**Kick-off: two-axis gantry for blood-sample handling**

The national blood service is re-equipping its processing centres through a framework tender. Staff now lift racks of tubes and bags between stations by hand. We will offer a two-axis gantry robot that carries a gripper over a level rectangle. Expect 150 units a year.

**Task**
- Strokes are 400 mm and 325 mm, with a payload of 12 kg including the gripper.
- A full 400 mm move takes at most 0.4 s, once every 2 s, over two shifts. Repeatability is ±0.1 mm at the tool.
- The service keeps its grippers. They bolt to an upright face with four M6 screws on a 50 x 48 mm pattern, centred by 8 mm sleeves.
- Grippers need one hose, up to 12 mm thick, led from the fixed frame.

**Site**
- Rooms are dry and indoors, at 10 to 35 °C. The unit bolts to a flat table frame, which we build to suit.
- At every position it stays within 1,150 mm deep, 950 mm wide and 420 mm high.
- Two people lift it in, so it weighs at most 50 kg.

**Power and safety**
- The site's cabinet supplies 400 V and 1 kW for each axis, 2 kW in all. Its leads end in M23 and M12 plugs, and in one EN 175301-801 size 6B connector for whatever travels.
- Stopping is category 1 to EN 60204-1. Metal parts that a fault could make live are earthed.
- Some centres will fit stronger drives later. The mechanics must therefore take 33.1 N m at the drive input of the long axis and 22.1 N m at the short one.

**Tender terms**
- Bids are scored on ten-year cost. Wear parts must be orderable by standard designation, and greasing must need no dismantling.
- Unit cost should stay below €6,500, motors included and cabinet excluded.

## Design

**What 0.4 seconds asks for**

I call the 400 mm axis X and the 325 mm axis Y. A 400 mm move in 0.4 s, half speeding up and half braking, needs 10 m/s² and peaks at 2 m/s. I estimate 18 kg of moving machine in X. With the payload that is 30 kg, or 300 N. I allow 50 N more for rotating parts and drag. With one move every 2 s, the effective force is 350 x √(0.4/2) = 157 N. Y moves about 14 kg and needs far less.

The later drives set the strength. On the pulley chosen below, 33.1 N m gives 1,342 N in X and 22.1 N m gives 896 N in Y.

**Carrying a bridge without racking it**

X could have one driven module and a plain support rail. The bridge's centre of mass could then lie 255 mm beside the drive. At 10 m/s² that makes 30 x 10 x 0.255 = 76.5 N m, and the free end lags. I drive both sides instead, with two modules at 510 mm centres.

Two motors could keep the sides level, but they need a third drive and a second set of motor leads. One motor and a synchronous shaft do it mechanically. The far side takes about half of the 33.1 N m, at most some 18 N m, which twists the 50 x 3 mm aluminium tube, 320 mm long, by less than 0.001 rad. That is 0.02 mm at the belt. The shaft's two plastic spiders give more, which is to be tested.

Y is a third module, laid on its side so that its carriage presents the upright tool face. Counting only the profile's two side walls, 12 kg at mid-span bends it by about 0.01 mm.

**Belt or screw, gearbox or none**

A screw of 20 mm lead would have to turn at 6,000 rpm for 2 m/s, and X would need two. A 25 mm wide HTD 5M belt with steel cords on 31-tooth pulleys moves 155 mm a turn, so 2 m/s is 774 rpm.

A 1 kW servo gives 4.77 N m rated and 14.3 N m peak. At a pitch radius of 24.67 mm and 97% efficiency, that is 187 N and 562 N, against 157 N and 350 N needed.

A 3:1 gearbox would match the load to the rotor better. It would also turn the motor at 2,320 rpm, above its rated 2,000, and add two costly parts. The cost aim decides for direct drive. The price is a load inertia in X of roughly a hundred times the rotor's, so the control loop must be tuned softly.

**One module section, three times**

The cost aim also makes the three modules alike. One 60 mm wide 6063 extrusion serves all three bodies, 750 mm long in X and 575 mm in Y. That is about 310 m of profile a year, enough to justify a die. The section brings its own T-slots, stud ports and closed chamber for the returning belt, so the mill only cuts the rail seat, windows and holes.

Each body has one size 15 rail with two caged-ball blocks. The carriages are extruded too, 300 mm long in X and 200 mm in Y. Spacers of 80 x 40 mm profile join the X modules. Their connectors float until the frame is square.

The six drive blocks are identical and milled from 6061. Die casting would need a tool and would still leave the bearing seats to be bored. One bore through the block takes both 35 x 55 x 10 mm bearings in line. Four studs double as dowels, and the belt's pull presses the block onto the body.

**Holding the belt ends**

Each belt is an open length with both ends in the carriage. Seven teeth in a toothed clamp carry the pull. Two 7 mm bosses pass it to the tensioner. With the gripper and the Y motor both at the right, that side takes about three quarters of the 1,342 N, so I reckon with 1,000 N a belt. The bosses' section around the M3 threads is 31 mm² each, so this shears them at 16 MPa. Acting 5.5 mm above their roots, it also bends them at about 85 MPa, roughly half of 7075's fatigue strength. The belt's preload, still to be set, adds to both. The belt pulls below the draw screw, so a land and a foot in the carriage's tunnel take that couple. These parts are milled from 7075.

**Torque through smooth bores**

Every pulley has a plain 22 mm bore. A slit steel sleeve, spread by a cone and one M8 bolt, grips the driven ones from inside. With 15 kN in the bolt, an 8° taper and friction of 0.12, it holds about 75 N m. There is no keyway to wear loose as the drive reverses.

Jaw couplings with preloaded plastic spiders allow for misalignment without backlash. The 40 mm motor coupling is the tightest spot: 33.1 N m puts about 6.6 MPa on its three loaded teeth. Its hub grips the 19 mm motor shaft by one M5 screw, which works at twice the shaft's lever. A plain screw with 6 kN in it would hold 0.12 x 2 x 6,000 x 0.019 = 27 N m, ample for this motor's 14.3 N m but not for 33.1 N m. The screw is therefore of class 12.9, left unplated because zinc plating can embrittle it, and tightened to 10 kN, which holds 0.12 x 2 x 10,000 x 0.019 = 46 N m. Half shells let the synchronous shaft come out sideways.

**Ends of travel and stopping**

Inductive switches mark each end of the stroke. Buffers follow 10 mm later in X and 7.5 mm later in Y. At a homing speed of 0.2 m/s, 30 kg brings 0.6 J. Two X buffers share it, so each needs a mean of 40 N over half its 15 mm, to be compared with its maker's curve. At 2 m/s it would be 60 J, which they are not meant for. The drives must therefore limit speed near the ends and brake before torque is cut.

**Leads that travel**

The X chain is 75 x 35 mm inside and carries the Y motor's power and feedback leads, the Y switch lead and an earth lead. The first three end in the size 6B connector on the X tray. Between the feedback and earth leads 15 mm stay free for the gripper's hose, which continues through the empty Y chain. The earth lead bonds the bridge. Serrated washers, toothed T-nuts and masked seats carry the bond through the anodising.

**Building and servicing it**

Each module is built complete: rail, carriage, drive blocks, then belt. With the carriage pushed aside, the clamps are closed on the belt in the open slot, and the carriage is run over them. The X modules are then joined and squared, the shaft is laid in, and the bridge, motors and chains follow.

Each guide block can be greased from either side of its carriage. A switch flag covers one nipple on two of the carriages, and the opposite one still serves. In dry rooms the slot needs no cover strip. Guide wipers and sealed bearings are enough.

**Check against the brief**

- **Strokes:** met, 400 x 325 mm.
- **Payload of 12 kg:** drives and beam carry its weight by calculation. The guides and the beam's twist are to be tested with each gripper's centre of mass.
- **Move time and duty:** met by calculation, 350 N of 562 N peak and 157 N of 187 N rated. Settling with the soft tuning is to be tested.
- **Repeatability ±0.1 mm:** to be tested.
- **Gripper face:** met, M6 threads at 50 x 48 mm with 8 mm sleeve seats. The chain post takes one of four hole rows, and three remain.
- **Hose:** met for a hose that bends to the Y chain's 75 mm radius, with 15 mm free for 12 mm.
- **Dry rooms, 10 to 35 °C:** suited by layout. No protection rating is claimed, and running at both temperatures is to be tested.
- **Space:** met by the gantry alone, about 1,010 x 854 x 363 mm of 1,150 x 950 x 420 mm. The service must still say whether the guard has to fit inside the limits too. The depth includes the X chain's bend, which reaches some 75 mm behind the modules at the rear end of travel.
- **Table frame:** met with a condition. The X motor and its plate hang 11.5 mm below the mounting plane, so the table must leave room there.
- **Mass:** met, about 41 kg estimated of 50 kg allowed.
- **Supply and connectors:** met for the gantry, two 1 kW motors at 400 V with the named connectors. The guard's lock needs a further lead and a release signal from the cabinet, which are yet to be agreed with the site.
- **Category 1 stop:** missed until a loss of power is made safe. The controlled stop depends on the cabinet, to be tested with it. After a loss of power only the drives' shorting of the windings brakes the axes. Up to 30 kg can then run on from 2 m/s, so the table frame must carry a guard whose door stays locked until both axes stand still. How far they run is to be tested, and if they can reach the buffers at speed, stops for up to 60 J must replace these, which may cost length.
- **Earthing:** provided for on frame and bridge, continuity to be tested on each unit. The Y carriage has no earth lead, so a gripper with mains parts must bring its own.
- **33.1 and 22.1 N m:** 33.1 N m is met by calculation at the motor hub's clamp, which holds about 46 N m. Y has the same clamp, so 22.1 N m is met there too. The belts' load with preload and the 40 mm coupling's rating, with heat and reversals, must be worked out before release. If the spider falls short, a larger coupling and housing are needed. The rest of both paths is to be tested.
- **Spares and greasing:** met for belts (HTD 5M), bearings (61907-2RS), guides (QEH15CA) and spiders (sizes 19 and 24), and for greasing through the outside nipples. Energy chains and buffers are named only by size and still need order codes.
- **Cost:** not costed. Direct drive, the shared extrusion and the identical drive blocks serve it. A priced parts list must show whether €6,500 holds. The ten-year cost also needs the lives of belts, guides, spiders and chains, to be worked out for 1,800 moves an hour over two shifts.

**Open points**

The model that follows doesn't yet contain the locked guard, which holds up its release. Still to be worked out are:
- the guard's size and door, once the service has said which space it may take
- the lock, with its lead and release signal
- the end stops, which the run-on test decides about
- the belts' load with preload and the 40 mm coupling's rating, both before release
- the unit cost, and the wear parts' lives for the ten-year cost

design.py (build123d, millimetres) builds the pieces and their assembly, and ends with product, the parts list, where each made piece names the folder of its shop programs. Part 1 of 4:

FILE: design.py
"""Two-axis belt gantry, 60 mm size: twin X modules on a synchronous shaft, and one Y module lying across their carriages."""
import math
from collections import namedtuple

from build123d import *


# ---------------------------------------------------------------- layout
X_STROKE, Y_STROKE = 400, 325
X_RESERVE, Y_RESERVE = 10, 7.5  # from the switch point to the buffer
X_LENGTH, Y_LENGTH = X_STROKE + 526, Y_STROKE + 426
X_CENTRES = 510
LONG_CARRIAGE, MEDIUM_CARRIAGE = 300, 200
LEAD_IN = 0.5

# ---------------------------------------------------------------- module section: x across, y along, z from the underside
WIDTH, EAVES_Z, LIP_Z = 60, 63.5, 65.8
HALF = WIDTH / 2
FOOT_RADIUS, EAVES_RADIUS = 3, 1
SLOT_HALF = 18.3
FLOOR_Z, RAIL_Z, RAIL_SEAT = 25.8, 25, 15.1
LIP_GROOVE, LIP_GROOVE_Z = 2.5, 61.75
STRIP_W, STRIP_T, STRIP_Z, STRIP_OVER = 2.5, 1.2, 54.5, 4.8
STRIP_ROOT, STRIP_PLAY = 3.3, 0.2  # dovetail
RETURN_W, RETURN_Z, RETURN_TOP = 27, 10, 16.7  # chamber of the belt's return run
BAR_W, BAR_T, BAR_Z, BAR_PLAY, BAR_MOUTH = 10, 5, 18, 0.3, 8  # the threaded bar lies on two lips until its screws lift it
VOIDS = [(24.2, 40, 6.4, 19), (13, 21.4, 10, 3.8), (0, 5, 23, 5)]  # x, z, width, height
SIDE_GROOVE_Z = 21.5
FOOT_GROOVE_X = 20
GROOVE_6 = [(3.1, 0), (3.1, 2.5), (6, 2.5), (6, 6), (3.1, 9)]  # half width and depth of a size 6 T-slot
GROOVE_8 = [(4, 0), (4, 4.3), (10, 4.3), (10, 6.8), (4.6, 12.2)]  # the same of a size 8 T-slot
NUT_WINDOW, NUT_WINDOW_FROM_END, SWITCH_WINDOW, WINDOW_CORNER = 22, 120, 36, 3  # here a groove's lips are milled away, so that T-nuts and switches drop in with the blocks on
UPPER_STUD, LOWER_STUD = (22.5, STRIP_Z), (19.5, 13)  # x, z
STUD_PORTS = [(side * x, z) for x, z in (UPPER_STUD, LOWER_STUD) for side in (-1, 1)]

# ---------------------------------------------------------------- guide: size 15 profile rail with low blocks
RAIL_W, RAIL_H, RAIL_PITCH, RAIL_SHORT = 15, 12.5, 60, 10
RAIL_WAIST = [(RAIL_W / 2 - inset, z) for inset, z in ((0, 0), (0, 4), (2, 6), (2, 7.5), (0, 9.5), (0, 11), (1.5, RAIL_H))]
RAIL_SCREW_SEAT = (7.5, 5.3)
GUIDE_W, GUIDE_H, GUIDE_GAP, GUIDE_BODY, GUIDE_L, GUIDE_HOLES = 34, 24, 4.5, 39.8, 56.8, 26
GUIDE_CAP_LOW, GUIDE_PORT_Y = 0.3, 25  # the block takes its grease from above, at the middle of a return cap
KEEL_Z = RAIL_Z + GUIDE_H

# ---------------------------------------------------------------- belt drive: HTD 5M, 25 wide
BELT_PITCH, BELT_W, TEETH = 5, 25, 31
FEED = BELT_PITCH * TEETH
PITCH_R = FEED / (2 * math.pi)
PULLEY_R, BELT_BACK, TOOTH_R, TOOTH_H = 24.1, 1.5, 1.45, 2.1
PULLEY_Z = 37.5
BELT_Z = PULLEY_Z + PULLEY_R
PULLEY_FACE, PULLEY_GROOVE_R, PULLEY_TIP_R = 26, 1.6, 0.45
RIM_D, RIM_T, RIM_BEVEL, RIM_HUB, RIM_BORE = 53, 1.5, (2, 0.5), 40, 35.1  # the pulley's flanges
PULLEY_BORE = 22  # H7
BEARING_BORE, BEARING_D, BEARING_W, BEARING_RING, BALL_D = 35, 55, 10, 41, 5.5  # 61907-2RS
JOURNAL_TIGHT = 0.015  # k5
PULLEY_END = 25.5
BEARING_IN = PULLEY_END - BEARING_W
CLIP_D, CLIP_T, CLIP_GROOVE = 58, 2, 2.15  # DIN 472 55 x 2

# ---------------------------------------------------------------- drive block, about its pulley: +y toward the body
SEAM, NOSE = 42, 46
X_BODY, Y_BODY = X_LENGTH - 2 * (SEAM + NOSE), Y_LENGTH - 2 * (SEAM + NOSE)
NOSE_R, NOSE_CHAMFER = 230, 11
CROWN_R, CROWN_Y, CROWN_Z, BELLY_R = 275, 25, 39.5, 170
BLOCK_EDGE = 3
HUMP_FOOT, HUMP_ANGLE, HUMP_ROOT_R, SHOULDER = 29, 44, 6.5, 10
FLANGE_HOLES = 46
WINDOW_W, WINDOW_H, WINDOW_Z, WINDOW_DEPTH = 30, 10, 22, 38
CHANNEL_DEPTH = 13.5
LOCK_FROM_SEAM, LOCK_SEAT = 7, (6, 0.25)
BUFFER_D, BUFFER_Z, BUFFER_STUD = 15, 47, 8
STUD_THREAD, STUD_THREAD_L, STUD_SPIGOT, STUD_SPIGOT_L, STUD_SLOT = 5, 10, 6, 4, (1.5, 1.2)
STUD_D, STUD_L, STUD_PLAY, SPIGOT_PLAY = 7.5, 12, 0.1, 0.04  # each stud is a dowel too, in reamed seats on both sides of the seam
NECK_D, NECK_W, LOCK_RESERVE = 4.4, 1.3, 0.3  # a lock's cone bears on the neck's far flank, clear of its floor, and draws the block on with 1.2 kN

# ---------------------------------------------------------------- carriage
FACE_Z, FACE_RELIEF, LAND_X, FACE_CHAMFER = 80, 0.5, 19, 1
SKIRT_Z, ROOF_Z = 64.5, 67
KEEL_HALF = 17.7
KEEL_STOCK, STOP_W, STOP_L, STOP_Z = 0.5, 20, 7, 38.5  # a nose at each end of the keel meets the buffer's whole face
TUNNEL_W, TUNNEL_Z, TUNNEL_TOP = 27, 56, 69.6
GRID_ALONG, GRID_ACROSS = 50, 48
SLEEVE_D, SLEEVE_BORE, SLEEVE_L, SLEEVE_SEAT = 8, 6.5, 4, 1.5
GUIDES = {LONG_CARRIAGE: (-112.5, 112.5), MEDIUM_CARRIAGE: (-12.5, 62.5)}
CAPPED = {LONG_CARRIAGE: (-112.5, -37.5, 112.5), MEDIUM_CARRIAGE: (-12.5, 62.5)}
CAP_D, CAP_T, CAP_PROUD, CAP_TIGHT = 10, 2, 0.3, 0.09
GUIDE_SCREW_Z, GUIDE_SCREW_WAY = 52, 7.5
NIPPLE_FROM_END, NIPPLE_Z, NIPPLE_SEAT = 61, 70, (7, 2.5)
GREASE_X, GREASE_D, GREASE_PLUG, OUTLET_D = 15.6, 2.6, (2.5, 2), 2
CROSS_WAY_D, CROSS_WAY_Z, CROSS_PLUG = 4.1, 53, (4, 2)
SEAL, SEAL_SEAT, SEAL_FROM_END = (2.5, 1.5), (6, 0.9), 62.5  # O-ring on the guide block's port, squeezed 20%
FLAG_HOLES, FLAG_Z = (15, 118), 71.5
END_L, END_TOP, END_TIP_Z, END_ROUND = 13, 5.5, 68, 5
END_CORNER_TOP, END_CORNER_FOOT, END_CORNER_X = 2, 11, 20
END_SCREW_X, END_SCREW_Z, END_SCREW_GRIP = 14, 72.5, 4

# ---------------------------------------------------------------- belt tensioner, from the carriage's end inward
POCKET_W, POCKET_DEPTH, POCKET_TOP, POCKET_R = 20.6, 14, 77.9, 3.2
EAR_W, EAR_AT, EAR_T, EAR_TOP, EAR_CORNER = 19, 6, 5, 77.5, 2.5
DRAW_Z, LOCK_X = 73.3, 6.3
# The belt pulls below the draw screw. A land under the tunnel's roof and a foot on its floor take that couple, so the screw is only pulled.
TENSIONER_W, LAND_L, LAND_PLAY, LAND_RELIEF = 26, 18, 0.05, 0.35
LAND_Z, FOOT_Z = TUNNEL_TOP - LAND_PLAY, TUNNEL_Z + LAND_PLAY
TENSIONER_TOP, CLAMP_Z = LAND_Z - LAND_RELIEF, FOOT_Z + LAND_RELIEF
# Seven teeth carry the belt. Behind them two bosses pass through its slack tail into the tensioner, and their screws draw the jaw up.
CLAMP_TEETH, BOSS_PITCHES, HEEL_TEETH = 7, 3, 3
CLAMP_GROOVE_H, CLAMP_BEVEL, CLAMP_SQUEEZE = 2.2, 0.45, 0.1  # the HTD 5M gap; its edge radius is a bevel
CLAMP_AT = EAR_AT + EAR_T
CLAMP_END, BOSS_AT = CLAMP_AT + (CLAMP_TEETH + BOSS_PITCHES + HEEL_TEETH) * BELT_PITCH, CLAMP_AT + (CLAMP_TEETH + BOSS_PITCHES / 2) * BELT_PITCH
BOSS_D, BOSS_X, BOSS_IN, BOSS_PLAY = 7, 6, 3.8, 0.1
BOSS_SEAT = (BOSS_D + BOSS_PLAY, BOSS_IN)  # the screws, at 1 N m, draw the bosses onto the floors of their seats, which sets the belt's squeeze
BOSS_ROOT_R, BOSS_ROOM_R = 1.5, 1  # the bosses pass on the belt's whole pull, so their roots and the corners beside them are rounded
BELT_HOLE_D = BOSS_D + 2 * BOSS_ROOT_R
BELT_GAP = 8  # between the tails; the two tensioners can take up 6 more

# ---------------------------------------------------------------- couplings
Jaws = namedtuple("Jaws", "d count inner_r tooth_w hole gap spider_t")
SHAFT_JAWS = Jaws(55, 4, 16, 8, 27, 18, 14)  # backlash-free jaw coupling, size 24
MOTOR_JAWS = Jaws(40, 3, 11, 7, 18, 16, 12)  # the same, size 19
JAW_CLEAR, JAW_LEAD_IN, TOOTH_CROWN, SPIDER_PRELOAD, PIP_D = 2, 0.8, 0.8, 0.2, 3
SLEEVE_IN, SLEEVE_PLAY, TAPER_D, TAPER_L, TAPER_ANGLE = 22, 0.03, 18, 14, 8  # expanding sleeve
SLIT_W, SLIT_L, CONE_L, BOLT_SEAT_D = 1, 18, 12, 14
COLLAR_D, COLLAR_L, SETTING_GAP, STUB_L, JOURNAL_BOLT_Z = 30, 7.5, 3, 21.5, 19
HUB_L, SHELL_L, SHELL_GAP = 30, 19, 1
SHELL_SCREW_X, SHELL_SCREW_SEAT, HUB_SPOT, HUB_SPOT_Y = 18, 9, 8, 14
SPLIT_ANGLE = 22.5
TUBE_D, TUBE_FLANGE = 50, 11
TUBE_WALL, TUBE_SEAT, TUBE_SPIGOT, TUBE_TIGHT, TUBE_HUB_BORE, TUBE_RELIEF = 3, 44.6, 25, 0.09, 24, (3, 0.6)
HUB_AT = COLLAR_L + SETTING_GAP
TUBE_L = X_CENTRES - 2 * (PULLEY_END + HUB_AT + HUB_L + SHAFT_JAWS.gap + TUBE_FLANGE)
EXPANDER_L, EXPANDER_COLLAR, EXPANDER_BOLT_Z = 8.5, 1, 0.5
MOTOR_HUB_L, MOTOR_HUB_SLIT, MOTOR_HUB_SCREW_Y, MOTOR_HUB_SEAT = 25, 1.6, 15, 4.5

# ---------------------------------------------------------------- motor mount and servo motor: flange IEC 60072 FF115, shaft 19 x 40
HOUSING_W, HOUSING_L, HOUSING_CORNER = 58, 24, 4
HOUSING_BORE, SPIGOT_L, SPIGOT_PLAY = 46, 2, 0.05
PLATE_W, PLATE_T, PLATE_CORNER, KEY_HOLE_D = 98, 36, 4, 6
PLATE_SCREW_GRIP = 18
PILOT_D, PILOT_L, BOLT_CIRCLE = 95, 3, 115
MOTOR_SHAFT_D, MOTOR_SHAFT_L = 19, 40
MOTOR_FLANGE_T, MOTOR_W, MOTOR_FLAT, MOTOR_FLUTE_R, MOTOR_BEVEL = 11.5, PLATE_W, 62, 6, (9, 2.5)
MOTOR_SEAM, EARTH_PAD, EARTH_HOLE_Z = 0.4, (14, 4, 35), 9
MOTOR_COVER_Z, MOTOR_LEDGE_Z, MOTOR_L, MOTOR_DOME_R = 116, 122, 133.5, 156
MOTOR_COVER_SCREWS = [(side * u, v) for u, v in ((27, -41), (41, 27)) for side in (-1, 1)]
STATOR_D, ROTOR_D, STATOR_Z, STATOR_L = 82, 46, 28, 50
MOTOR_BEARING, MOTOR_BEARINGS_Z, ENCODER_D, ENCODER_Z = (20, 42, 12), (2, 90), 50, 108  # 6004
Connector = namedtuple("Connector", "d mouth pin_circle pin_d nut_d nut_l body_d elbow outlet")
M23, M12 = Connector(23, 19.5, 12, 1.6, 27, 14, 21, 26, 46), Connector(12, 9.5, 5, 1, 15, 6, 11, 14, 26)  # IEC 61076-2 round connectors, with their angled plugs
SOCKET_FLANGE, SOCKET_U, SOCKET_Z = 26, 16, 101.5
POWER_SOCKET_L, FEEDBACK_SOCKET_L = 41, 25
PLUG_IN, PLUG_COLLAR, PLUG_THREAD_L = 6, 1.5, 7
BED = PLATE_W / 2 - PULLEY_Z  # the mounting plane, above the X motor's lowest face

# ---------------------------------------------------------------- frame
SPACER_W, SPACER_H, SPACER_CORNER, SPACER_Y = 80, 40, 4, 334.5
CORE_D, CORNER_VOID, MIDDLE_VOID = 6.8, 4.5, (18, 16)
SPACER_L = X_CENTRES - WIDTH
# Catalogue connectors: a T-headed anchor floats in the module's groove until a cone screw in a barrel nut draws it into the spacer's core
ANCHOR_D, ANCHOR_L, ANCHOR_NECK, ANCHOR_HEAD_L, ANCHOR_OFFSET, NOTCH_ROOT = 6.6, 22, 6, 12, 0.5, 0.5
BARREL_D, BARREL_AT, BARREL_Z, SPACER_LOCK_L = 11, 14, (-10, 12), 10
STANDOFF_L, STANDOFF_Y, STANDOFF_PITCH = 27.5, 71, 273
TRAY_LEG, TRAY_T = 40, 4
X_TRAY_W, X_TRAY_L, Y_TRAY_W, Y_TRAY_L = 100, 605, 80, 569
X_TRAY_X, X_TRAY_Z = X_CENTRES / 2 + HALF + STANDOFF_L, SIDE_GROOVE_Z - TRAY_LEG / 2

# ---------------------------------------------------------------- bridge: y from the middle of the X carriages, z from the mounting plane
Y_BACK, Y_CENTRE_Z = 82, 121
TOOL_Y = Y_BACK - FACE_Z
ADAPTER_FRONT, ADAPTER_REAR, ADAPTER_TOP, UPRIGHT_T = 16.5, 147.5, 136.5, 7.5
ADAPTER_LIP, ADAPTER_LIP_Z, CHANNEL_W, CHANNEL_Z = 3, 90, 11, 84.5
HOLLOW_REAR, HOLLOW_Z, HOLLOW_TOP, HOLLOW_R = 136, 88.5, 124.5, 4
TOP_GROOVE_Y, REAR_GROOVE_Z = 115, 118.5
ADAPTER_PORTS = [(134, 130.5), (141.5, 88)]
ADAPTER_SCREWS_Y, MODULE_SCREW_X, KEY_WAY_D, HEAD_WAY_D = (25, 125), 15, 6, 11
SUPPORT_W = 20
SUPPORT_RELIEF_R = 3.5  # keeps the corner clear for a screw's head
Y_TRAY_Y, Y_TRAY_SCREWS = 99.5, (-270, 0, 270)
POST_T, POST_FOOT_Y, POST_FOOT_Z, POST_NECK_Y, POST_HEAD_Z, POST_ROOT_R = 8, 95, 82, 172, 247, 5
ARM_W, X_ARM_Y, X_ARM_Z, X_ARM_T, X_ARM_L, X_ARM_R = 40, 182, 264, 15, 114.5, 2
ARM_SCREW_PITCH, ARM_ADJUST = 29, 15
Y_BAR_T, Y_BAR_R, Y_POST_X, Y_ARM_Z, Y_ARM_L, Y_ARM_SCREW_PITCH = 20, 1, 65, 331, 173, 20
POST_X = X_CENTRES / 2 + HALF

# ---------------------------------------------------------------- energy chains; each has its fixed and its moving pivot (along the run, z)
Chain = namedtuple("Chain", "inner_w inner_h pitch stop bar_w comb side fixed moving fixed_tail moving_tail")
Tail = namedtuple("Tail", "pivot_h screw cheek base tip comb_z")
CHAIN_LINKS, CHAIN_PLATE, CHAIN_BAR_T, CHAIN_PLAY, CHAIN_PIN = 10, 7, 3, 0.2, 14
CHAIN_CAMBER = 2
BRACKET_T, BRACKET_THREAD, BRACKET_SCREWS = 6, 4, 44
COMB_PITCH, COMB_W, COMB_T, COMB_HEAD = 10, 7, 4, (9, 2.5)
X_CHAIN_TAILS = Tail(21, 36, 52, 68, 86, 2), Tail(25, 25, 44, 59, 77, 7)
Y_CHAIN_TAILS = Tail(16, 27, 43, 54, 72, 2), Tail(25, 35, 42, 52, 69, 7)
X_CHAIN = Chain(75, 35, 50, 30, 19, 7, 362.5, (237, X_TRAY_Z + TRAY_T + X_CHAIN_TAILS[0].pivot_h),
                (X_ARM_Y + X_CHAIN_TAILS[1].screw, X_ARM_Z - X_CHAIN_TAILS[1].pivot_h), *X_CHAIN_TAILS)
Y_CHAIN = Chain(57, 25, 40, 35, 16, 6, 141, (-27, ADAPTER_TOP + TRAY_T + Y_CHAIN_TAILS[0].pivot_h),
                (Y_CHAIN_TAILS[1].screw - Y_POST_X, Y_ARM_Z - Y_CHAIN_TAILS[1].pivot_h), *Y_CHAIN_TAILS)

# ---------------------------------------------------------------- switches and leads
FLAG_T, FLAG_W, FLAG_SHIM = 1.5, 10, 1
FLAG_TONGUE, FLAG_TONGUE_AT = 16, 108  # its edge reaches a switch at the end of the stroke, and it covers the switch on to the buffer
SWITCH_L, SWITCH_SCREW = 30, (10, -1)
JUNCTION_L, JUNCTION_H, JUNCTION_FROM_SWITCH = 14, 15, 33.5
COVER_W, COVER_T, COVER_LEG, COVER_BARB, COVER_DEPTH = 8, 0.8, 0.6, 0.45, 3.6
Lead = namedtuple("Lead", "d x finish")  # x: its place across the X chain, on a tooth of each comb
LEADS = {"Power": Lead(7, 30, "black rubber"), "Feedback": Lead(6, 10, "black rubber"), "Earth": Lead(4, -10, "green and yellow plastic"), "Switch": Lead(4.5, -30, "black rubber")}
SENSOR_LEAD, TIE_W, TIE_T = 2.5, 2.5, 0.9
CLIP_W, CLIP_FOOT_T, CLIP_WALL, CLIP_REACH = 12, 1.2, 1.2, 14.5
# Heavy-duty rectangular connector, size 6B of EN 175301-801
BASE_FLANGE, BASE_HOLES, BASE_CUTOUT, BASE_CORNER, BASE_COLLAR, BASE_REAR = (80, 43.4, 4), (70, 32), (52, 35), 3, (58, 40, 24), 30
GLAND_AF, GLAND_L, GLAND_PITCH = 29, 22, 7.5
PANEL_W, PANEL_H, PANEL_Y, PANEL_Z, PANEL_SCREWS = 84, 50, 10, 27, [(-34, 26), (34, 26)]
TRAY_EARTHS, POST_EARTH = [(16, 112), (LEADS["Earth"].x, 116)], (112, 112)  # x from the chain's middle and y; y and z
EARTH_RING, EARTH_LUG_T, EARTH_LUG_L, EARTH_BARREL = (4.3, 8), 1, 14, (5.5, 6)

# ---------------------------------------------------------------- fasteners
PITCH = {3: 0.5, 4: 0.7, 5: 0.8, 6: 1, 8: 1.25, 12: 1, 23: 1}
CLEARANCE = {3: 3.4, 4: 4.5, 5: 5.5, 6: 6.6, 8: 9}
CAP_HEAD = {3: 5.5, 4: 7, 5: 8.5, 6: 10, 8: 13}
CAP_KEY = {3: 2.5, 4: 3, 5: 4, 6: 5, 8: 6}
SMALL_KEY = {3: 1.5, 4: 2, 5: 2.5, 6: 3}
SINK_HEAD = 2.24
SINK_KEY = {3: 2, 4: 2.5, 5: 3, 6: 4}
SERRATED = {4: (4.3, 8, 0.5), 5: (5.3, 10, 0.6), 6: (6.4, 11, 0.7)}  # DIN 6798 A: bore, diameter, thickness
DRILL_POINT, CONE_FLAT = 0.3, 0.25  # shares of the diameter

UP, DOWN, RIGHT, LEFT, BACK, FRONT = (0, 0, 1), (0, 0, -1), (1, 0, 0), (-1, 0, 0), (0, 1, 0), (0, -1, 0)
SIDES = (-1, 1)
FROM_BASE = (Align.CENTER, Align.CENTER, Align.MIN)


# ================================================================ features
HoleSet = namedtuple("HoleSet", "name points way d depth kind through pilot seat sink")
HOLE_TABLE = []


def outline(points, plane=Plane.XY):
    with BuildSketch(plane, mode=Mode.PRIVATE) as sketch:
        add(Face(Wire.make_polygon(points if area_of(points) > 0 else points[::-1])))
    return sketch.sketch


def area_of(points):
    return sum(a[0] * b[1] - b[0] * a[1] for a, b in zip(points, points[1:] + points[:1])) / 2


def both_halves(half):
    return half + [(-x, y) for x, y in reversed(half) if x]


def span(x0, x1, y0, y1):
    return [(x0, y0), (x1, y0), (x1, y1), (x0, y1)]


def square(pitch):
    return [(a * pitch / 2, b * pitch / 2) for a, b in ((-1, -1), (1, -1), (1, 1), (-1, 1))]


def turn(profile, mode=Mode.ADD):
    """Revolves (radius, z) points about Z."""
    revolve(outline(profile, Plane.XZ), Axis.Z, mode=mode)


def ring(bore, d, z0, z1, mode=Mode.ADD):
    turn(span(bore / 2, d / 2, z0, z1), mode)


def block(x0, x1, y0, y1, z0, z1, mode=Mode.ADD):
    extrude(outline(span(*sorted((x0, x1)), *sorted((y0, y1))), Plane.XY.offset(z0)), z1 - z0, dir=UP, mode=mode)


def t_slot(shape, mouth, angle):
    """Cuts a T-slot into the sketch; at angle 0 it opens toward +y."""
    with Locations(Location(mouth, angle)):
        add(outline(both_halves([(w, -d) for w, d in shape])), mode=Mode.SUBTRACT)


def corners(sketch, *points):
    return [v for v in sketch.vertices() if any(math.dist((v.X, v.Y), p) < 0.01 for p in points)]


def holes(name, points, way, d, depth, kind="drilled", through=False, pilot=None, seat=None, sink=None):
    """Holes from points along way. kind: drilled, flat, bored, reamed or tapped; pilot: depth of the drill ahead of a tap or reamer; seat: (diameter, depth) of a counterbore; sink: diameter of a countersink."""
    core = {"tapped": d - PITCH.get(d, 0), "reamed": d - 0.2}.get(kind, d)
    pilot = depth if through else pilot or depth + {"tapped": 3 * PITCH.get(d, 0), "reamed": 1}.get(kind, 0)
    HOLE_TABLE.append(HoleSet(name, [tuple(p) for p in points], way, d, depth, kind, through, pilot, seat, sink))
    mouth = [(seat[0] / 2, 0), (seat[0] / 2, -seat[1]), (d / 2, -seat[1])] if seat else [(sink / 2, 0), (d / 2, (d - sink) / 2)] if sink else [(d / 2, 0)]
    ahead = [(core / 2, -depth), (core / 2, -pilot)] if pilot > depth else []
    tip = 0 if through or kind in ("flat", "bored") else DRILL_POINT * core
    with BuildPart(mode=Mode.PRIVATE) as tool:
        turn([(0, 0), *mouth, (d / 2, -depth), *ahead, (0, -pilot - tip)])
    with Locations(*[Plane(p, z_dir=-Vector(way)).location for p in points]):
        add(tool.part, mode=Mode.SUBTRACT)


def across(y):
    """The section plane at y: sketch x and y are the piece's x and z."""
    return Plane.XZ.offset(-y)


# ================================================================ module: body and guide
def rail_screws(body_l):
    count = int((body_l - RAIL_SHORT - 2 * RAIL_SCREW_SEAT[0]) // RAIL_PITCH) + 1
    return [(k - (count - 1) / 2) * RAIL_PITCH for k in range(count)]


def body_section():
    with BuildSketch(mode=Mode.PRIVATE) as section:
        add(outline(both_halves([(HALF, 0), (HALF, EAVES_Z), (SLOT_HALF, LIP_Z), (SLOT_HALF, FLOOR_Z)])))
        fillet(corners(section, (HALF, 0), (-HALF, 0)), FOOT_RADIUS)
        fillet(corners(section, (HALF, EAVES_Z), (-HALF, EAVES_Z)), EAVES_RADIUS)
        fillet(corners(section, (SLOT_HALF, FLOOR_Z), (-SLOT_HALF, FLOOR_Z)), 2)
        add(outline(both_halves([(RETURN_W / 2, RETURN_Z), (RETURN_W / 2, RETURN_TOP), (BAR_MOUTH / 2, RETURN_TOP), (BAR_MOUTH / 2, BAR_Z - BAR_PLAY),
                                 (BAR_W / 2 + BAR_PLAY, BAR_Z - BAR_PLAY), (BAR_W / 2 + BAR_PLAY, BAR_Z + BAR_T)])), mode=Mode.SUBTRACT)
        for side in SIDES:
            t_slot(GROOVE_6, (side * HALF, SIDE_GROOVE_Z), -side * 90)
            t_slot(GROOVE_6, (side * FOOT_GROOVE_X, 0), 180)
            with Locations((side * SLOT_HALF, LIP_GROOVE_Z)):
                Rectangle(2 * LIP_GROOVE, LIP_GROOVE, mode=Mode.SUBTRACT)
            t_slot([(STRIP_W / 2, 0), (STRIP_ROOT / 2, STRIP_T)], (side * HALF, STRIP_Z), -side * 90)
        for x, z, w, h in VOIDS:
            with Locations(*{(x, z), (-x, z)}):
                RectangleRounded(w, h, 1.5, mode=Mode.SUBTRACT)
        with Locations(*STUD_PORTS):
            Circle((STUD_THREAD - PITCH[STUD_THREAD]) / 2, mode=Mode.SUBTRACT)
    return section.sketch


SWITCH_SIDE = {X_BODY: -1, Y_BODY: 1}
SWITCH_MIDDLE = {X_BODY: FLAG_TONGUE_AT - LONG_CARRIAGE / 2, Y_BODY: FLAG_TONGUE_AT - MEDIUM_CARRIAGE / 2}
LIP_T, WINDOW_CUT = GROOVE_6[1][1], GROOVE_6[1][1] + 0.5
STUD_DEPTH = STUD_SPIGOT_L + STUD_THREAD_L + 2


def groove_windows(plane, places, length):
    with BuildSketch(plane, mode=Mode.PRIVATE) as windows:
        with Locations(*places):
            RectangleRounded(length, 2 * GROOVE_6[2][0], WINDOW_CORNER)
    return windows.sketch


def nut_windows(length):
    places = [(end * (length / 2 - NUT_WINDOW_FROM_END), side * FOOT_GROOVE_X) for end in SIDES for side in SIDES]
    return groove_windows(Plane((0, 0, 0), x_dir=BACK, z_dir=DOWN), places, NUT_WINDOW)


def switch_window(length):
    side = SWITCH_SIDE[length]
    return groove_windows(Plane((side * HALF, 0, SIDE_GROOVE_Z), x_dir=BACK, z_dir=(side, 0, 0)), [(SWITCH_MIDDLE[length], 0)], SWITCH_WINDOW)


def axis_body(length):
    with BuildPart() as body:
        extrude(Plane.XZ * body_section(), length / 2, both=True)
        block(-RAIL_SEAT / 2, RAIL_SEAT / 2, -length / 2, length / 2, RAIL_Z, FLOOR_Z, Mode.SUBTRACT)
        extrude(nut_windows(length), WINDOW_CUT, dir=UP, mode=Mode.SUBTRACT)
        extrude(switch_window(length), WINDOW_CUT, dir=(-SWITCH_SIDE[length], 0, 0), mode=Mode.SUBTRACT)
        holes("rail screws", [(0, y, RAIL_Z) for y in rail_screws(length)], DOWN, CLEARANCE[4], RAIL_Z - BAR_Z - BAR_T, through=True)
        for end in SIDES:
            ports = [(x, end * length / 2, z) for x, z in STUD_PORTS]
            holes("stud seats", ports, (0, -end, 0), STUD_SPIGOT, STUD_SPIGOT_L + 0.5, "reamed")
            holes("stud threads", ports, (0, -end, 0), STUD_THREAD, STUD_DEPTH, "tapped", through=True)
    return body.part


def make_x_body():
    return axis_body(X_BODY)


def make_y_body():
    return axis_body(Y_BODY)


def threaded_bar(body_l):
    with BuildPart() as bar:
        Box(BAR_W, body_l - RAIL_SHORT, BAR_T, align=FROM_BASE)
        holes("rail screw threads", [(0, y, BAR_T) for y in rail_screws(body_l)], DOWN, 4, BAR_T, "tapped", through=True)
    return bar.part


def make_x_threaded_bar():
    return threaded_bar(X_BODY)


def make_y_threaded_bar():
    return threaded_bar(Y_BODY)


STRIP_SECTION = both_halves([((STRIP_W - STRIP_PLAY) / 2, 0), ((STRIP_ROOT - STRIP_PLAY) / 2, -STRIP_T)])


def trim_strip(body_l):
    with BuildPart() as strip:
        extrude(outline(STRIP_SECTION, Plane.XZ), body_l / 2 + STRIP_OVER, both=True)
    return strip.part


def make_x_strip():
    return trim_strip(X_BODY)


def make_y_strip():
    return trim_strip(Y_BODY)


def make_rail(body_l):
    with BuildPart() as rail:
        extrude(outline(both_halves(RAIL_WAIST), Plane.XZ), (body_l - RAIL_SHORT) / 2, both=True)
        holes("screws", [(0, y, RAIL_H) for y in rail_screws(body_l)], DOWN, CLEARANCE[4], RAIL_H, through=True, seat=RAIL_SCREW_SEAT)
    return rail.part


def make_guide_block():
    with BuildPart() as guide:
        block(-GUIDE_W / 2, GUIDE_W / 2, -GUIDE_BODY / 2, GUIDE_BODY / 2, GUIDE_GAP, GUIDE_H)
        block(GUIDE_CAP_LOW - GUIDE_W / 2, GUIDE_W / 2 - GUIDE_CAP_LOW, -GUIDE_L / 2, GUIDE_L / 2, GUIDE_GAP + GUIDE_CAP_LOW, GUIDE_H - GUIDE_CAP_LOW)  # return caps and wipers
        holes("grease port", [(0, -GUIDE_PORT_Y, GUIDE_H - GUIDE_CAP_LOW)], DOWN, 1.5, 3)
        extrude(outline(both_halves([(x + 0.05, z + 0.05 * (z > 10)) for x, z in RAIL_WAIST]), Plane.XZ), GUIDE_L, both=True, mode=Mode.SUBTRACT)
        holes("threads", [(x, y, GUIDE_H) for x, y in square(GUIDE_HOLES)], DOWN, 4, 6, "tapped")
    return guide.part


# ================================================================ module: drive block, pulley and belt
def block_side():
    """The block seen along its pulley, before the hump is cut: sketch x and y are its y and z."""
    with BuildSketch(mode=Mode.PRIVATE) as side:
        add(outline(span(-NOSE - 1, SEAM, -PULLEY_Z, CROWN_Z + 1)))
        with Locations((CROWN_Y, CROWN_Z - CROWN_R)):
            Circle(CROWN_R, mode=Mode.INTERSECT)
        with BuildSketch(mode=Mode.INTERSECT):
            with Locations((0, BELLY_R - PULLEY_Z)):
                Circle(BELLY_R)
            add(outline(span(0, SEAM, -PULLEY_Z, CROWN_Z + 1)))
    return side.sketch


def hump_cut():
    """What is taken from the crown to leave the shoulder and the slope behind it."""
    rise, foot = 2 * (CROWN_Z - (LIP_Z - PULLEY_Z)), (HUMP_FOOT, LIP_Z - PULLEY_Z)
    with BuildSketch(mode=Mode.PRIVATE) as cut:
        add(outline([foot, (2 * SEAM, foot[1]), (2 * SEAM, foot[1] + rise), (HUMP_FOOT - rise / math.tan(math.radians(HUMP_ANGLE)), foot[1] + rise)]))
        fillet(corners(cut, foot), HUMP_ROOT_R)
    return cut.sketch


SHOULDER_ROOF = [(side * x, z - PULLEY_Z) for side, x, z in ((-1, HALF, EAVES_Z), (-1, SLOT_HALF, LIP_Z), (1, SLOT_HALF, LIP_Z), (1, HALF, EAVES_Z))]


def make_drive_block():
    lock_y = SEAM - LOCK_FROM_SEAM
    with BuildPart() as part:
        extrude(Plane.YZ * block_side(), HALF, both=True)
        with BuildPart(Plane((0, NOSE_R - NOSE, 0), x_dir=UP, z_dir=RIGHT), mode=Mode.INTERSECT):  # curved nose with both chamfers
            with BuildSketch(Plane((0, NOSE_R - NOSE, 0))):
                add(outline(both_halves([(HALF + 1, 0), (HALF + 1, NOSE_R - NOSE_CHAMFER - 1), (HALF - NOSE_CHAMFER, NOSE_R)])))
            revolve(axis=Axis((0, NOSE_R - NOSE, 0), RIGHT))
        skin = [f for f in part.faces() if abs(f.normal_at().Z) > 0.9]
        fillet([e for f in skin for e in f.edges() if not (abs(e.center().X) < 1 and e.center().Y > -1)], BLOCK_EDGE)
        extrude(Plane.YZ * hump_cut(), HALF, both=True, mode=Mode.SUBTRACT)
        extrude(outline(SHOULDER_ROOF + [(HALF, CROWN_Z), (-HALF, CROWN_Z)], across(SEAM)), SHOULDER, dir=FRONT, mode=Mode.SUBTRACT)
        # bearing bore 55 H7 with its lead-ins and circlip grooves
        r, groove = BEARING_D / 2, PULLEY_END + CLIP_GROOVE
        bore = both_halves([(HALF, 0), (HALF, r + LEAD_IN), (HALF - LEAD_IN, r), (groove, r), (groove, CLIP_D / 2), (PULLEY_END, CLIP_D / 2), (PULLEY_END, r)])
        revolve(outline(bore), Axis.X, mode=Mode.SUBTRACT)
        # belt windows and the open channel in the shoulder
        with BuildSketch(across(SEAM)):
            with Locations((0, WINDOW_Z), (0, -WINDOW_Z)):
                SlotOverall(WINDOW_W, WINDOW_H)
        extrude(amount=WINDOW_DEPTH, mode=Mode.SUBTRACT)
        block(-WINDOW_W / 2, WINDOW_W / 2, SEAM - CHANNEL_DEPTH, SEAM, WINDOW_Z, CROWN_Z, Mode.SUBTRACT)
        holes("stud seats", [(x, SEAM, z - PULLEY_Z) for x, z in STUD_PORTS], FRONT, STUD_D, STUD_L + 0.5, "reamed")
        holes("buffer thread", [(0, SEAM, BUFFER_Z - PULLEY_Z)], FRONT, 4, BUFFER_STUD + 1.5, "tapped")
        for side in SIDES:
            inward, z = (-side, 0, 0), STRIP_Z - PULLEY_Z
            holes("flange threads", [(side * HALF, y, z) for y, z in square(FLANGE_HOLES)], inward, 5, 9.5, "tapped")
            holes("upper lock thread", [(side * HALF, lock_y, z)], inward, 4, HALF - UPPER_STUD[0], "tapped", through=True, seat=LOCK_SEAT)
            block(side * HALF, side * (HALF - STRIP_T), lock_y, SEAM, z - STRIP_ROOT / 2, z + STRIP_ROOT / 2, Mode.SUBTRACT)
        holes("lower lock threads", [(side * LOWER_STUD[0], lock_y, -PULLEY_Z) for side in SIDES], UP, 4, LOWER_STUD[1], "tapped", through=True)
    return part.part


STUD_R, SPIGOT_R, STUD_ROOT_R = (STUD_D - STUD_PLAY) / 2, (STUD_SPIGOT - SPIGOT_PLAY) / 2, STUD_THREAD / 2 - 0.65 * PITCH[STUD_THREAD]
STUD_TIP, STUD_RELIEF = -STUD_SPIGOT_L - STUD_THREAD_L, -STUD_SPIGOT_L - 1.6 * PITCH[STUD_THREAD]
LOCK_TIP = NECK_D / 2 + LOCK_RESERVE  # from the stud's axis
NECK_FAR, NECK_FLANK = LOCK_FROM_SEAM + 4 * CONE_FLAT / 2 - LOCK_RESERVE, STUD_R - NECK_D / 2
STUD_BLANK = [(STUD_ROOT_R, STUD_TIP), (STUD_THREAD / 2, STUD_TIP + STUD_THREAD / 2 - STUD_ROOT_R)]
STUD_SHOULDERS = [(SPIGOT_R - 0.3, -STUD_SPIGOT_L), (SPIGOT_R, 0.3 - STUD_SPIGOT_L), (SPIGOT_R, 0), (STUD_R, 0)]
STUD_NECK = [(STUD_R, NECK_FAR - NECK_W - NECK_FLANK), (NECK_D / 2, NECK_FAR - NECK_W), (NECK_D / 2, NECK_FAR), (STUD_R, NECK_FAR + NECK_FLANK)]
STUD_HEAD = [(STUD_R, STUD_L - LEAD_IN), (STUD_R - LEAD_IN, STUD_L)]


def make_block_stud():
    """z = 0 is the seam."""
    relief = [(STUD_THREAD / 2, STUD_RELIEF), (STUD_ROOT_R, STUD_RELIEF), (STUD_ROOT_R, -STUD_SPIGOT_L)]
    with BuildPart() as part:
        turn([(0, STUD_TIP), *STUD_BLANK, *relief, *STUD_SHOULDERS, *STUD_NECK, *STUD_HEAD, (0, STUD_L)])
        block(-STUD_D, STUD_D, -STUD_SLOT[0] / 2, STUD_SLOT[0] / 2, STUD_L - STUD_SLOT[1], STUD_L, Mode.SUBTRACT)
    return part.part


def pulley_section():
    with BuildSketch(mode=Mode.PRIVATE) as section:
        Circle(PULLEY_R)
        with PolarLocations(PULLEY_R - TOOTH_H + TOOTH_R, TEETH):
            Circle(PULLEY_GROOVE_R, mode=Mode.SUBTRACT)
        fillet([v for v in section.vertices() if abs(math.hypot(v.X, v.Y) - PULLEY_R) < 0.001], PULLEY_TIP_R)
    return section.sketch


JOURNAL_R = (BEARING_BORE + JOURNAL_TIGHT) / 2
PULLEY_JOURNAL = [(JOURNAL_R - LEAD_IN, PULLEY_END), (JOURNAL_R, PULLEY_END - LEAD_IN), (JOURNAL_R, PULLEY_FACE / 2)]
RIM_L = BEARING_IN - PULLEY_FACE / 2
RIM_OUTSIDE = [(RIM_D / 2 - RIM_BEVEL[0], 0), (RIM_D / 2, RIM_BEVEL[1]), (RIM_D / 2, RIM_T), (RIM_HUB / 2, RIM_T), (RIM_HUB / 2, RIM_L)]


def make_pulley():
    with BuildPart() as pulley:
        extrude(pulley_section(), PULLEY_FACE / 2, both=True)
        for end in SIDES:
            turn([(r, end * z) for r, z in [(0, PULLEY_END), *PULLEY_JOURNAL, (0, PULLEY_FACE / 2)]])
        r = PULLEY_BORE / 2
        turn([(0, -PULLEY_END), (r + LEAD_IN, -PULLEY_END), (r, LEAD_IN - PULLEY_END), (r, PULLEY_END - LEAD_IN), (r + LEAD_IN, PULLEY_END), (0, PULLEY_END)], Mode.SUBTRACT)
    return pulley.part


def make_pulley_flange():
    """Keeps the belt on the teeth; the bearing's inner ring is pressed up against its hub."""
    with BuildPart() as flange:
        turn([(RIM_BORE / 2, 0), *RIM_OUTSIDE, (RIM_BORE / 2, RIM_L)])
    return flange.part


def ball_track(d, mode):
    with Locations((0, 0, BEARING_W / 2)):
        Torus((BEARING_BORE + BEARING_D) / 4, d / 2, mode=mode)


def make_inner_ring():
    with BuildPart() as part:
        ring(BEARING_BORE, BEARING_RING, 0, BEARING_W)
        chamfer(part.edges().filter_by(GeomType.CIRCLE).sort_by(SortBy.RADIUS)[:2], LEAD_IN)
        ball_track(BALL_D + 0.1, Mode.SUBTRACT)
    return part.part


def make_outer_ring():
    with BuildPart() as part:
        ring(BEARING_D - 6, BEARING_D, 0, BEARING_W)
        ring(BEARING_RING + 0.1, BEARING_D - 6, 0.5, BEARING_W - 0.5)  # cage and both seals
        ball_track(BALL_D, Mode.ADD)
    return part.part


def make_circlip():
    with BuildPart() as clip:
        with BuildSketch():
            Circle(CLIP_D / 2)
            with Locations((1, 0)):
                Circle(CLIP_D / 2 - 4, mode=Mode.SUBTRACT)
            with PolarLocations(CLIP_D / 2 - 4, 2, -17, 68):
                RectangleRounded(6, 7, 2)
                Circle(1.25, mode=Mode.SUBTRACT)
            with Locations((CLIP_D / 2, 0)):
                Rectangle(16, 8, mode=Mode.SUBTRACT)
        extrude(amount=CLIP_T)
    return clip.part


def make_buffer(length):
    with BuildPart() as part:
        turn([(0, -BUFFER_STUD), (2, -BUFFER_STUD), (2, 0), (BUFFER_D / 2, 0), (BUFFER_D / 2, length - 1), (BUFFER_D / 2 - 1, length), (0, length)])
    return part.part


def make_belt(body_l, carriage_l):
    """An open length; the spare tails behind its clamps lie in the carriage's tunnel."""
    half, r = body_l / 2 + SEAM, PULLEY_R - TOOTH_H + TOOTH_R

    def tooth(s):
        swept = min(max((s - half) / PITCH_R, 0), math.pi)
        return min(s, half, 2 * half + FEED / 2 - s) + r * math.sin(swept), -r * math.cos(swept)

    teeth = [tooth(k * BELT_PITCH) for k in range(1, int((2 * half + FEED / 2 - BELT_PITCH) // BELT_PITCH) + 1)]
    with BuildPart() as belt:
        with BuildSketch(Plane.YZ):
            SlotCenterToCenter(2 * half, 2 * (PULLEY_R + BELT_BACK))
            SlotCenterToCenter(2 * half, 2 * PULLEY_R, mode=Mode.SUBTRACT)
            with Locations(tooth(0), *[(end * y, z) for y, z in teeth for end in SIDES]):
                Circle(TOOTH_R)
            with Locations((0, PULLEY_R)):
                Rectangle(BELT_GAP, 4 * BELT_BACK, mode=Mode.SUBTRACT)
        extrude(amount=BELT_W / 2, both=True)
        holes("punched", [(side * BOSS_X, end * (carriage_l / 2 - BOSS_AT), PULLEY_R + BELT_BACK) for end in SIDES for side in SIDES], DOWN, BELT_HOLE_D, 2 * (BELT_BACK + TOOTH_H), through=True)
    return belt.part


# ================================================================ module: carriage
CARRIAGE_TOP = [(HALF, SKIRT_Z), (HALF, FACE_Z - FACE_CHAMFER), (HALF - FACE_CHAMFER, FACE_Z), (LAND_X, FACE_Z), (LAND_X, FACE_Z - FACE_RELIEF)]


def carriage_section(stock=0):
    """stock: what the extrusion carries on the lands for milling."""
    keel = [(STOP_W / 2, STOP_Z), (STOP_W / 2, KEEL_Z - KEEL_STOCK), (KEEL_HALF, KEEL_Z - KEEL_STOCK), (KEEL_HALF, ROOF_Z)]
    with BuildSketch(mode=Mode.PRIVATE) as section:
        add(outline(both_halves(keel + [(x, z + stock * (z == FACE_Z)) for x, z in CARRIAGE_TOP])))
        add(outline(span(-TUNNEL_W / 2, TUNNEL_W / 2, TUNNEL_Z, TUNNEL_TOP)), mode=Mode.SUBTRACT)
    return section.sketch


def pocket_section():
    with BuildSketch(mode=Mode.PRIVATE) as section:
        add(outline(span(-POCKET_W / 2, POCKET_W / 2, BELT_Z - POCKET_R, POCKET_TOP)))
        fillet(section.vertices(), POCKET_R)
    return section.sketch


def grid_rows(length):
    return [(k + 0.5) * GRID_ALONG - length / 2 for k in range(length // GRID_ALONG)]


def guide_screws(places):
    return [(x, at + y) for at in places for x, y in square(GUIDE_HOLES)]


def seal_seats(length):
    return [end * (length / 2 - SEAL_FROM_END) for end in SIDES]


def grease_ways(length):
    return [end * (length / 2 - NIPPLE_FROM_END) for end in SIDES]


def carriage(length):
    middle = FACE_Z - FACE_RELIEF
    with BuildPart() as part:
        extrude(Plane.XZ * carriage_section(), length / 2, both=True)
        block(-KEEL_HALF, KEEL_HALF, STOP_L - length / 2, length / 2 - STOP_L, STOP_Z, KEEL_Z, Mode.SUBTRACT)
        holes("face threads", [(side * GRID_ACROSS / 2, y, FACE_Z) for side in SIDES for y in grid_rows(length)], DOWN, 6, FACE_Z - SKIRT_Z, "tapped", through=True)
        holes("sleeve seats", [(side * GRID_ACROSS / 2, y, FACE_Z) for side in SIDES for y in grid_rows(length)], DOWN, SLEEVE_D, SLEEVE_SEAT, "bored")
        holes("screw ways", [(x, y, middle) for x, y in guide_screws(CAPPED[length])], DOWN, GUIDE_SCREW_WAY, middle - GUIDE_SCREW_Z, "flat")
        holes("cap seats", [(x, y, middle) for x, y in guide_screws(CAPPED[length])], DOWN, CAP_D, CAP_T - CAP_PROUD, "bored")
        holes("guide screws", [(x, y, KEEL_Z) for x, y in guide_screws(CAPPED[length])], UP, CLEARANCE[4], GUIDE_SCREW_Z - KEEL_Z, through=True)
        # grease: either nipple -> its upright way -> cross way under the tunnel -> outlet and O-ring on the guide block's port
        holes("upright ways", [(side * GREASE_X, y, KEEL_Z) for y in grease_ways(length) for side in SIDES], UP, GREASE_D, NIPPLE_Z - KEEL_Z - 1)
        holes("cross ways", [(-KEEL_HALF, y, CROSS_WAY_Z) for y in grease_ways(length)], RIGHT, CROSS_WAY_D, KEEL_HALF + GREASE_X - 1)
        holes("outlets", [(0, y, KEEL_Z) for y in seal_seats(length)], UP, OUTLET_D, CROSS_WAY_Z - KEEL_Z, seat=SEAL_SEAT)
        for side in SIDES:
            holes("nipple threads", [(side * HALF, y, NIPPLE_Z) for y in grease_ways(length)], (-side, 0, 0), 4, 9, "tapped", pilot=HALF - GREASE_X + 0.2, seat=NIPPLE_SEAT)
            holes("flag threads", [(side * HALF, y - length / 2, FLAG_Z) for y in FLAG_HOLES], (-side, 0, 0), 3, 6.5, "tapped")
        for end in SIDES:
            inward = (0, -end, 0)
            extrude(across(end * length / 2) * pocket_section(), POCKET_DEPTH, dir=inward, mode=Mode.SUBTRACT)
            holes("draw thread", [(0, end * (length / 2 - POCKET_DEPTH), DRAW_Z)], inward, 5, 17, "tapped")
            holes("end piece threads", [(side * END_SCREW_X, end * length / 2, END_SCREW_Z) for side in SIDES], inward, 3, 7.5, "tapped")
    return part.part


def make_long_carriage():
    return carriage(LONG_CARRIAGE)


def make_medium_carriage():
    return carriage(MEDIUM_CARRIAGE)


END_SECTION = both_halves([(KEEL_HALF, ROOF_Z), (HALF, SKIRT_Z), (HALF, FACE_Z - FACE_RELIEF)])

def make_end_piece():
    top = FACE_Z - FACE_RELIEF
    with BuildPart() as part:
        with BuildSketch(Plane.YZ) as nose:
            add(outline([(0, SKIRT_Z), (0, top), (-END_TOP, top), (-END_L, END_TIP_Z), (-END_L, SKIRT_Z)]))
            fillet(corners(nose, (-END_TOP, top)), END_ROUND)
        extrude(amount=HALF, both=True)
        extrude(outline(END_SECTION, Plane.XZ), END_L, dir=FRONT, mode=Mode.INTERSECT)
        for side in SIDES:  # corner facets
            a, b, c = Vector(side * HALF, -END_CORNER_TOP, top), Vector(side * HALF, -END_CORNER_FOOT, SKIRT_Z), Vector(side * END_CORNER_X, -END_L, END_TIP_Z)
            split(bisect_by=Plane(a, z_dir=(b - a).cross(c - a) * side))
        holes("screws", [(side * END_SCREW_X, -END_L, END_SCREW_Z) for side in SIDES], BACK, CLEARANCE[3], END_L, through=True, seat=(6, END_L - END_SCREW_GRIP))
    return part.part


EAR = both_halves([(EAR_W / 2, LAND_Z), (EAR_W / 2, EAR_TOP - EAR_CORNER), (EAR_W / 2 - EAR_CORNER, EAR_TOP)])
TENSIONER_SOLE, BOSSES = BELT_Z + BELT_BACK, [(side * BOSS_X, BOSS_AT) for side in SIDES]


def make_tensioner():
    with BuildPart() as part:
        block(-TENSIONER_W / 2, TENSIONER_W / 2, EAR_AT, CLAMP_END, TENSIONER_SOLE, TENSIONER_TOP)
        block(-TENSIONER_W / 2, TENSIONER_W / 2, EAR_AT, EAR_AT + LAND_L, TENSIONER_TOP, LAND_Z)
        extrude(outline(EAR, across(EAR_AT)), EAR_T, dir=BACK)
        holes("boss seats", [(x, y, TENSIONER_SOLE) for x, y in BOSSES], UP, *BOSS_SEAT, "flat")
        holes("clamp screws", [(x, y, TENSIONER_TOP) for x, y in BOSSES], DOWN, CLEARANCE[3], TENSIONER_TOP - TENSIONER_SOLE, through=True, sink=3 * SINK_HEAD)
        holes("draw screw", [(0, EAR_AT, DRAW_Z)], BACK, CLEARANCE[5], EAR_T, through=True)
        holes("lock threads", [(side * LOCK_X, EAR_AT, DRAW_Z) for side in SIDES], BACK, 3, EAR_T, "tapped", through=True)
    return part.part


JAW_Z, BOSS_TOP = BELT_Z + CLAMP_SQUEEZE, TENSIONER_SOLE + BOSS_IN
LOAD_GROOVES = [CLAMP_AT + (k + 0.5) * BELT_PITCH for k in range(CLAMP_TEETH)]
HEEL_GROOVES = [CLAMP_END - (k - 0.5) * BELT_PITCH for k in range(HEEL_TEETH, 0, -1)]
BOSS_ROOM = [BOSS_AT + end * (BOSS_PITCHES * BELT_PITCH / 2 - CLAMP_BEVEL) for end in SIDES]


def make_belt_clamp():
    r, bevel = PULLEY_GROOVE_R, PULLEY_GROOVE_R + CLAMP_BEVEL
    with BuildPart() as part:
        block(-BELT_W / 2, BELT_W / 2, CLAMP_AT, CLAMP_END, CLAMP_Z, JAW_Z)
        block(-BELT_W / 2, BELT_W / 2, CLAMP_END - LAND_L, CLAMP_END, FOOT_Z, CLAMP_Z)
        block(-BELT_W / 2, BELT_W / 2, *BOSS_ROOM, JAW_Z - CLAMP_GROOVE_H, JAW_Z, Mode.SUBTRACT)
        with BuildSketch(Plane.YZ):
            with Locations(*[(y, JAW_Z) for y in LOAD_GROOVES + HEEL_GROOVES]):
                SlotOverall(2 * CLAMP_GROOVE_H, 2 * r, rotation=90)
                add(outline([(-bevel, 0), (0, -bevel), (bevel, 0)]))
        extrude(amount=BELT_W, both=True, mode=Mode.SUBTRACT)
        with Locations(*[(x, y, JAW_Z - CLAMP_GROOVE_H) for x, y in BOSSES]):
            Cylinder(BOSS_D / 2, BOSS_TOP - JAW_Z + CLAMP_GROOVE_H, align=FROM_BASE)
        for kind, radius in ((GeomType.CIRCLE, BOSS_ROOT_R), (Axis.X, BOSS_ROOM_R)):
            floor = part.faces().filter_by(Plane.XY).sort_by_distance((0, BOSS_AT, JAW_Z - CLAMP_GROOVE_H))[0]
            fillet(floor.edges().filter_by(kind), radius)
        holes("screw threads", [(x, y, BOSS_TOP) for x, y in BOSSES], DOWN, 3, BOSS_TOP - FOOT_Z, "tapped", through=True)
    return part.part


def make_cap():
    with BuildPart() as cap:
        turn([(0, 0), (CAP_D / 2 - 0.3, 0), ((CAP_D + CAP_TIGHT) / 2, 0.3), ((CAP_D + CAP_TIGHT) / 2, CAP_T), (0, CAP_T)])
    return cap.part


def make_o_ring(bore, cord):
    with BuildPart() as seal:
        Torus((bore + cord) / 2, cord / 2)
    return seal.part


def make_nipple():
    with BuildPart() as nipple:
        turn([(0.5, -5), (2, -5), (2, 0), (3, 0), (3, 2.2), (2.2, 2.2), (0.5, 0.8)])
    return nipple.part


FLAG_BAR = (FLAG_HOLES[0] - FLAG_W / 2, FLAG_HOLES[1] + FLAG_W / 2)


def flag_outline():
    with BuildSketch(mode=Mode.PRIVATE) as flat:
        add(outline(span(*FLAG_BAR, -FLAG_W / 2, FLAG_W / 2)))
        add(outline(span(FLAG_TONGUE_AT - FLAG_TONGUE / 2, FLAG_TONGUE_AT + FLAG_TONGUE / 2, SIDE_GROOVE_Z - FLAG_Z - FLAG_W / 2, 0)))
        fillet(flat.vertices(), 2)
    return flat.sketch


def make_flag():
    with BuildPart() as flag:
        extrude(flag_outline(), FLAG_T)
        holes("screws", [(x, 0, FLAG_T) for x in FLAG_HOLES], DOWN, CLEARANCE[3], FLAG_T, through=True)
    return flag.part


# ================================================================ couplings
def jaw_h(jaws):
    return jaws.gap - JAW_CLEAR


def tooth_flank(jaws, aside=0):
    """Three points of a spider tooth's crowned flank, from its root to its tip; the tooth lies along x."""
    root, tip, w = jaws.inner_r - 2, jaws.d / 2, jaws.tooth_w / 2 + aside
    return (root, w), ((root + tip) / 2, w + TOOTH_CROWN), (tip, w)


def spider_teeth(jaws, aside=0):
    flank = tooth_flank(jaws, aside)
    with BuildSketch(mode=Mode.PRIVATE) as tooth:
        with BuildLine():
            for side in SIDES:
                ThreePointArc(*[(x, side * y) for x, y in flank])
            for x, y in flank[::2]:
                Line((x, -y), (x, y))
        make_face()
    with BuildSketch(mode=Mode.PRIVATE) as teeth:
        with PolarLocations(0, 2 * jaws.count):
            add(tooth.sketch)
    return teeth.sketch


def jaw_section(jaws):
    """Every second gap between the spider's teeth."""
    step = 180 / jaws.count
    with BuildSketch(mode=Mode.PRIVATE) as gaps:
        Circle(jaws.d / 2)
        Circle(jaws.inner_r, mode=Mode.SUBTRACT)
        add(spider_teeth(jaws), mode=Mode.SUBTRACT)
    return Sketch([f for f in gaps.faces() if math.degrees(math.atan2(f.center().Y, f.center().X)) % (2 * step) < step])


def add_jaws(jaws, z):
    with BuildPart(mode=Mode.PRIVATE) as claws:
        extrude(Plane.XY.offset(z) * jaw_section(jaws), jaw_h(jaws), dir=UP)
        chamfer(claws.edges().group_by(Axis.Z)[-1], JAW_LEAD_IN)
    add(claws.part)


def make_spider(jaws):
    """Its teeth are wider than the gaps between the jaws, which preloads them; pips keep it off both hubs."""
    low, r = (jaws.gap - jaws.spider_t) / 2, jaws.d / 2 - 0.3
    with BuildPart() as spider:
        with BuildSketch(Plane.XY.offset(low)):
            Circle(jaws.inner_r - 0.3)
            add(spider_teeth(jaws, SPIDER_PRELOAD / 2))
            Circle(r, mode=Mode.INTERSECT)
        extrude(amount=jaws.spider_t)
        flanks = [e for k in (0, -1) for e in spider.edges().group_by(Axis.Z)[k] if e.arc_center.X ** 2 + e.arc_center.Y ** 2 > 1]
        fillet(flanks, 1.5)
        with Locations((0, 0, 0.05)), PolarLocations((jaws.inner_r + r) / 2, 2 * jaws.count):
            Cylinder(PIP_D / 2, jaws.gap - 0.1, align=FROM_BASE)
        ring(0, jaws.hole, 0, jaws.gap, Mode.SUBTRACT)
    return spider.part


def taper_r(z):
    return TAPER_D / 2 - (z + SLEEVE_IN) * math.tan(math.radians(TAPER_ANGLE))


SLEEVE_R = (PULLEY_BORE - SLEEVE_PLAY) / 2
SLEEVE_OUTSIDE = [(SLEEVE_R - LEAD_IN, -SLEEVE_IN), (SLEEVE_R, LEAD_IN - SLEEVE_IN), (SLEEVE_R, 0), (COLLAR_D / 2, 0)]
SLEEVE_INSIDE = [(TAPER_D / 2, -SLEEVE_IN), (taper_r(TAPER_L - SLEEVE_IN), TAPER_L - SLEEVE_IN), (CLEARANCE[8] / 2, TAPER_L - SLEEVE_IN)]
JOURNAL_OUTSIDE = [(COLLAR_D / 2, COLLAR_L), (PULLEY_BORE / 2, COLLAR_L), (PULLEY_BORE / 2, COLLAR_L + STUB_L - LEAD_IN), (PULLEY_BORE / 2 - LEAD_IN, COLLAR_L + STUB_L)]
EXPANDER_OUTSIDE = [(COLLAR_D / 2, EXPANDER_COLLAR), (MOTOR_JAWS.d / 2, EXPANDER_COLLAR), (MOTOR_JAWS.d / 2, EXPANDER_L)]
CONE = [(taper_r(CONE_L - SLEEVE_IN), CONE_L - SLEEVE_IN), (TAPER_D / 2, -SLEEVE_IN)]


def expanding_sleeve(outside, bolt_z):
    """A slit sleeve, which its cone spreads in the pulley's 22 H7 bore, with the seat of its central bolt; z = 0 is the pulley's end."""
    top = outside[-1][1]
    turn(SLEEVE_OUTSIDE + outside + [(BOLT_SEAT_D / 2, top), (BOLT_SEAT_D / 2, bolt_z), (CLEARANCE[8] / 2, bolt_z)] + SLEEVE_INSIDE[::-1])
    with BuildSketch(Plane.XY.offset(-SLEEVE_IN)) as slits:
        Rectangle(COLLAR_D, SLIT_W)
        Rectangle(SLIT_W, COLLAR_D)
    extrude(slits.sketch, SLIT_L, mode=Mode.SUBTRACT)


def make_journal():
    with BuildPart() as journal:
        expanding_sleeve(JOURNAL_OUTSIDE, JOURNAL_BOLT_Z)
    return journal.part


def make_expanding_hub():
    with BuildPart() as hub:
        expanding_sleeve(EXPANDER_OUTSIDE, EXPANDER_BOLT_Z)
        add_jaws(MOTOR_JAWS, EXPANDER_L)
    return hub.part


def make_cone():
    with BuildPart() as cone:
        turn([(4, CONE[0][1]), *CONE, (4, -SLEEVE_IN)])  # tapped M8
    return cone.part
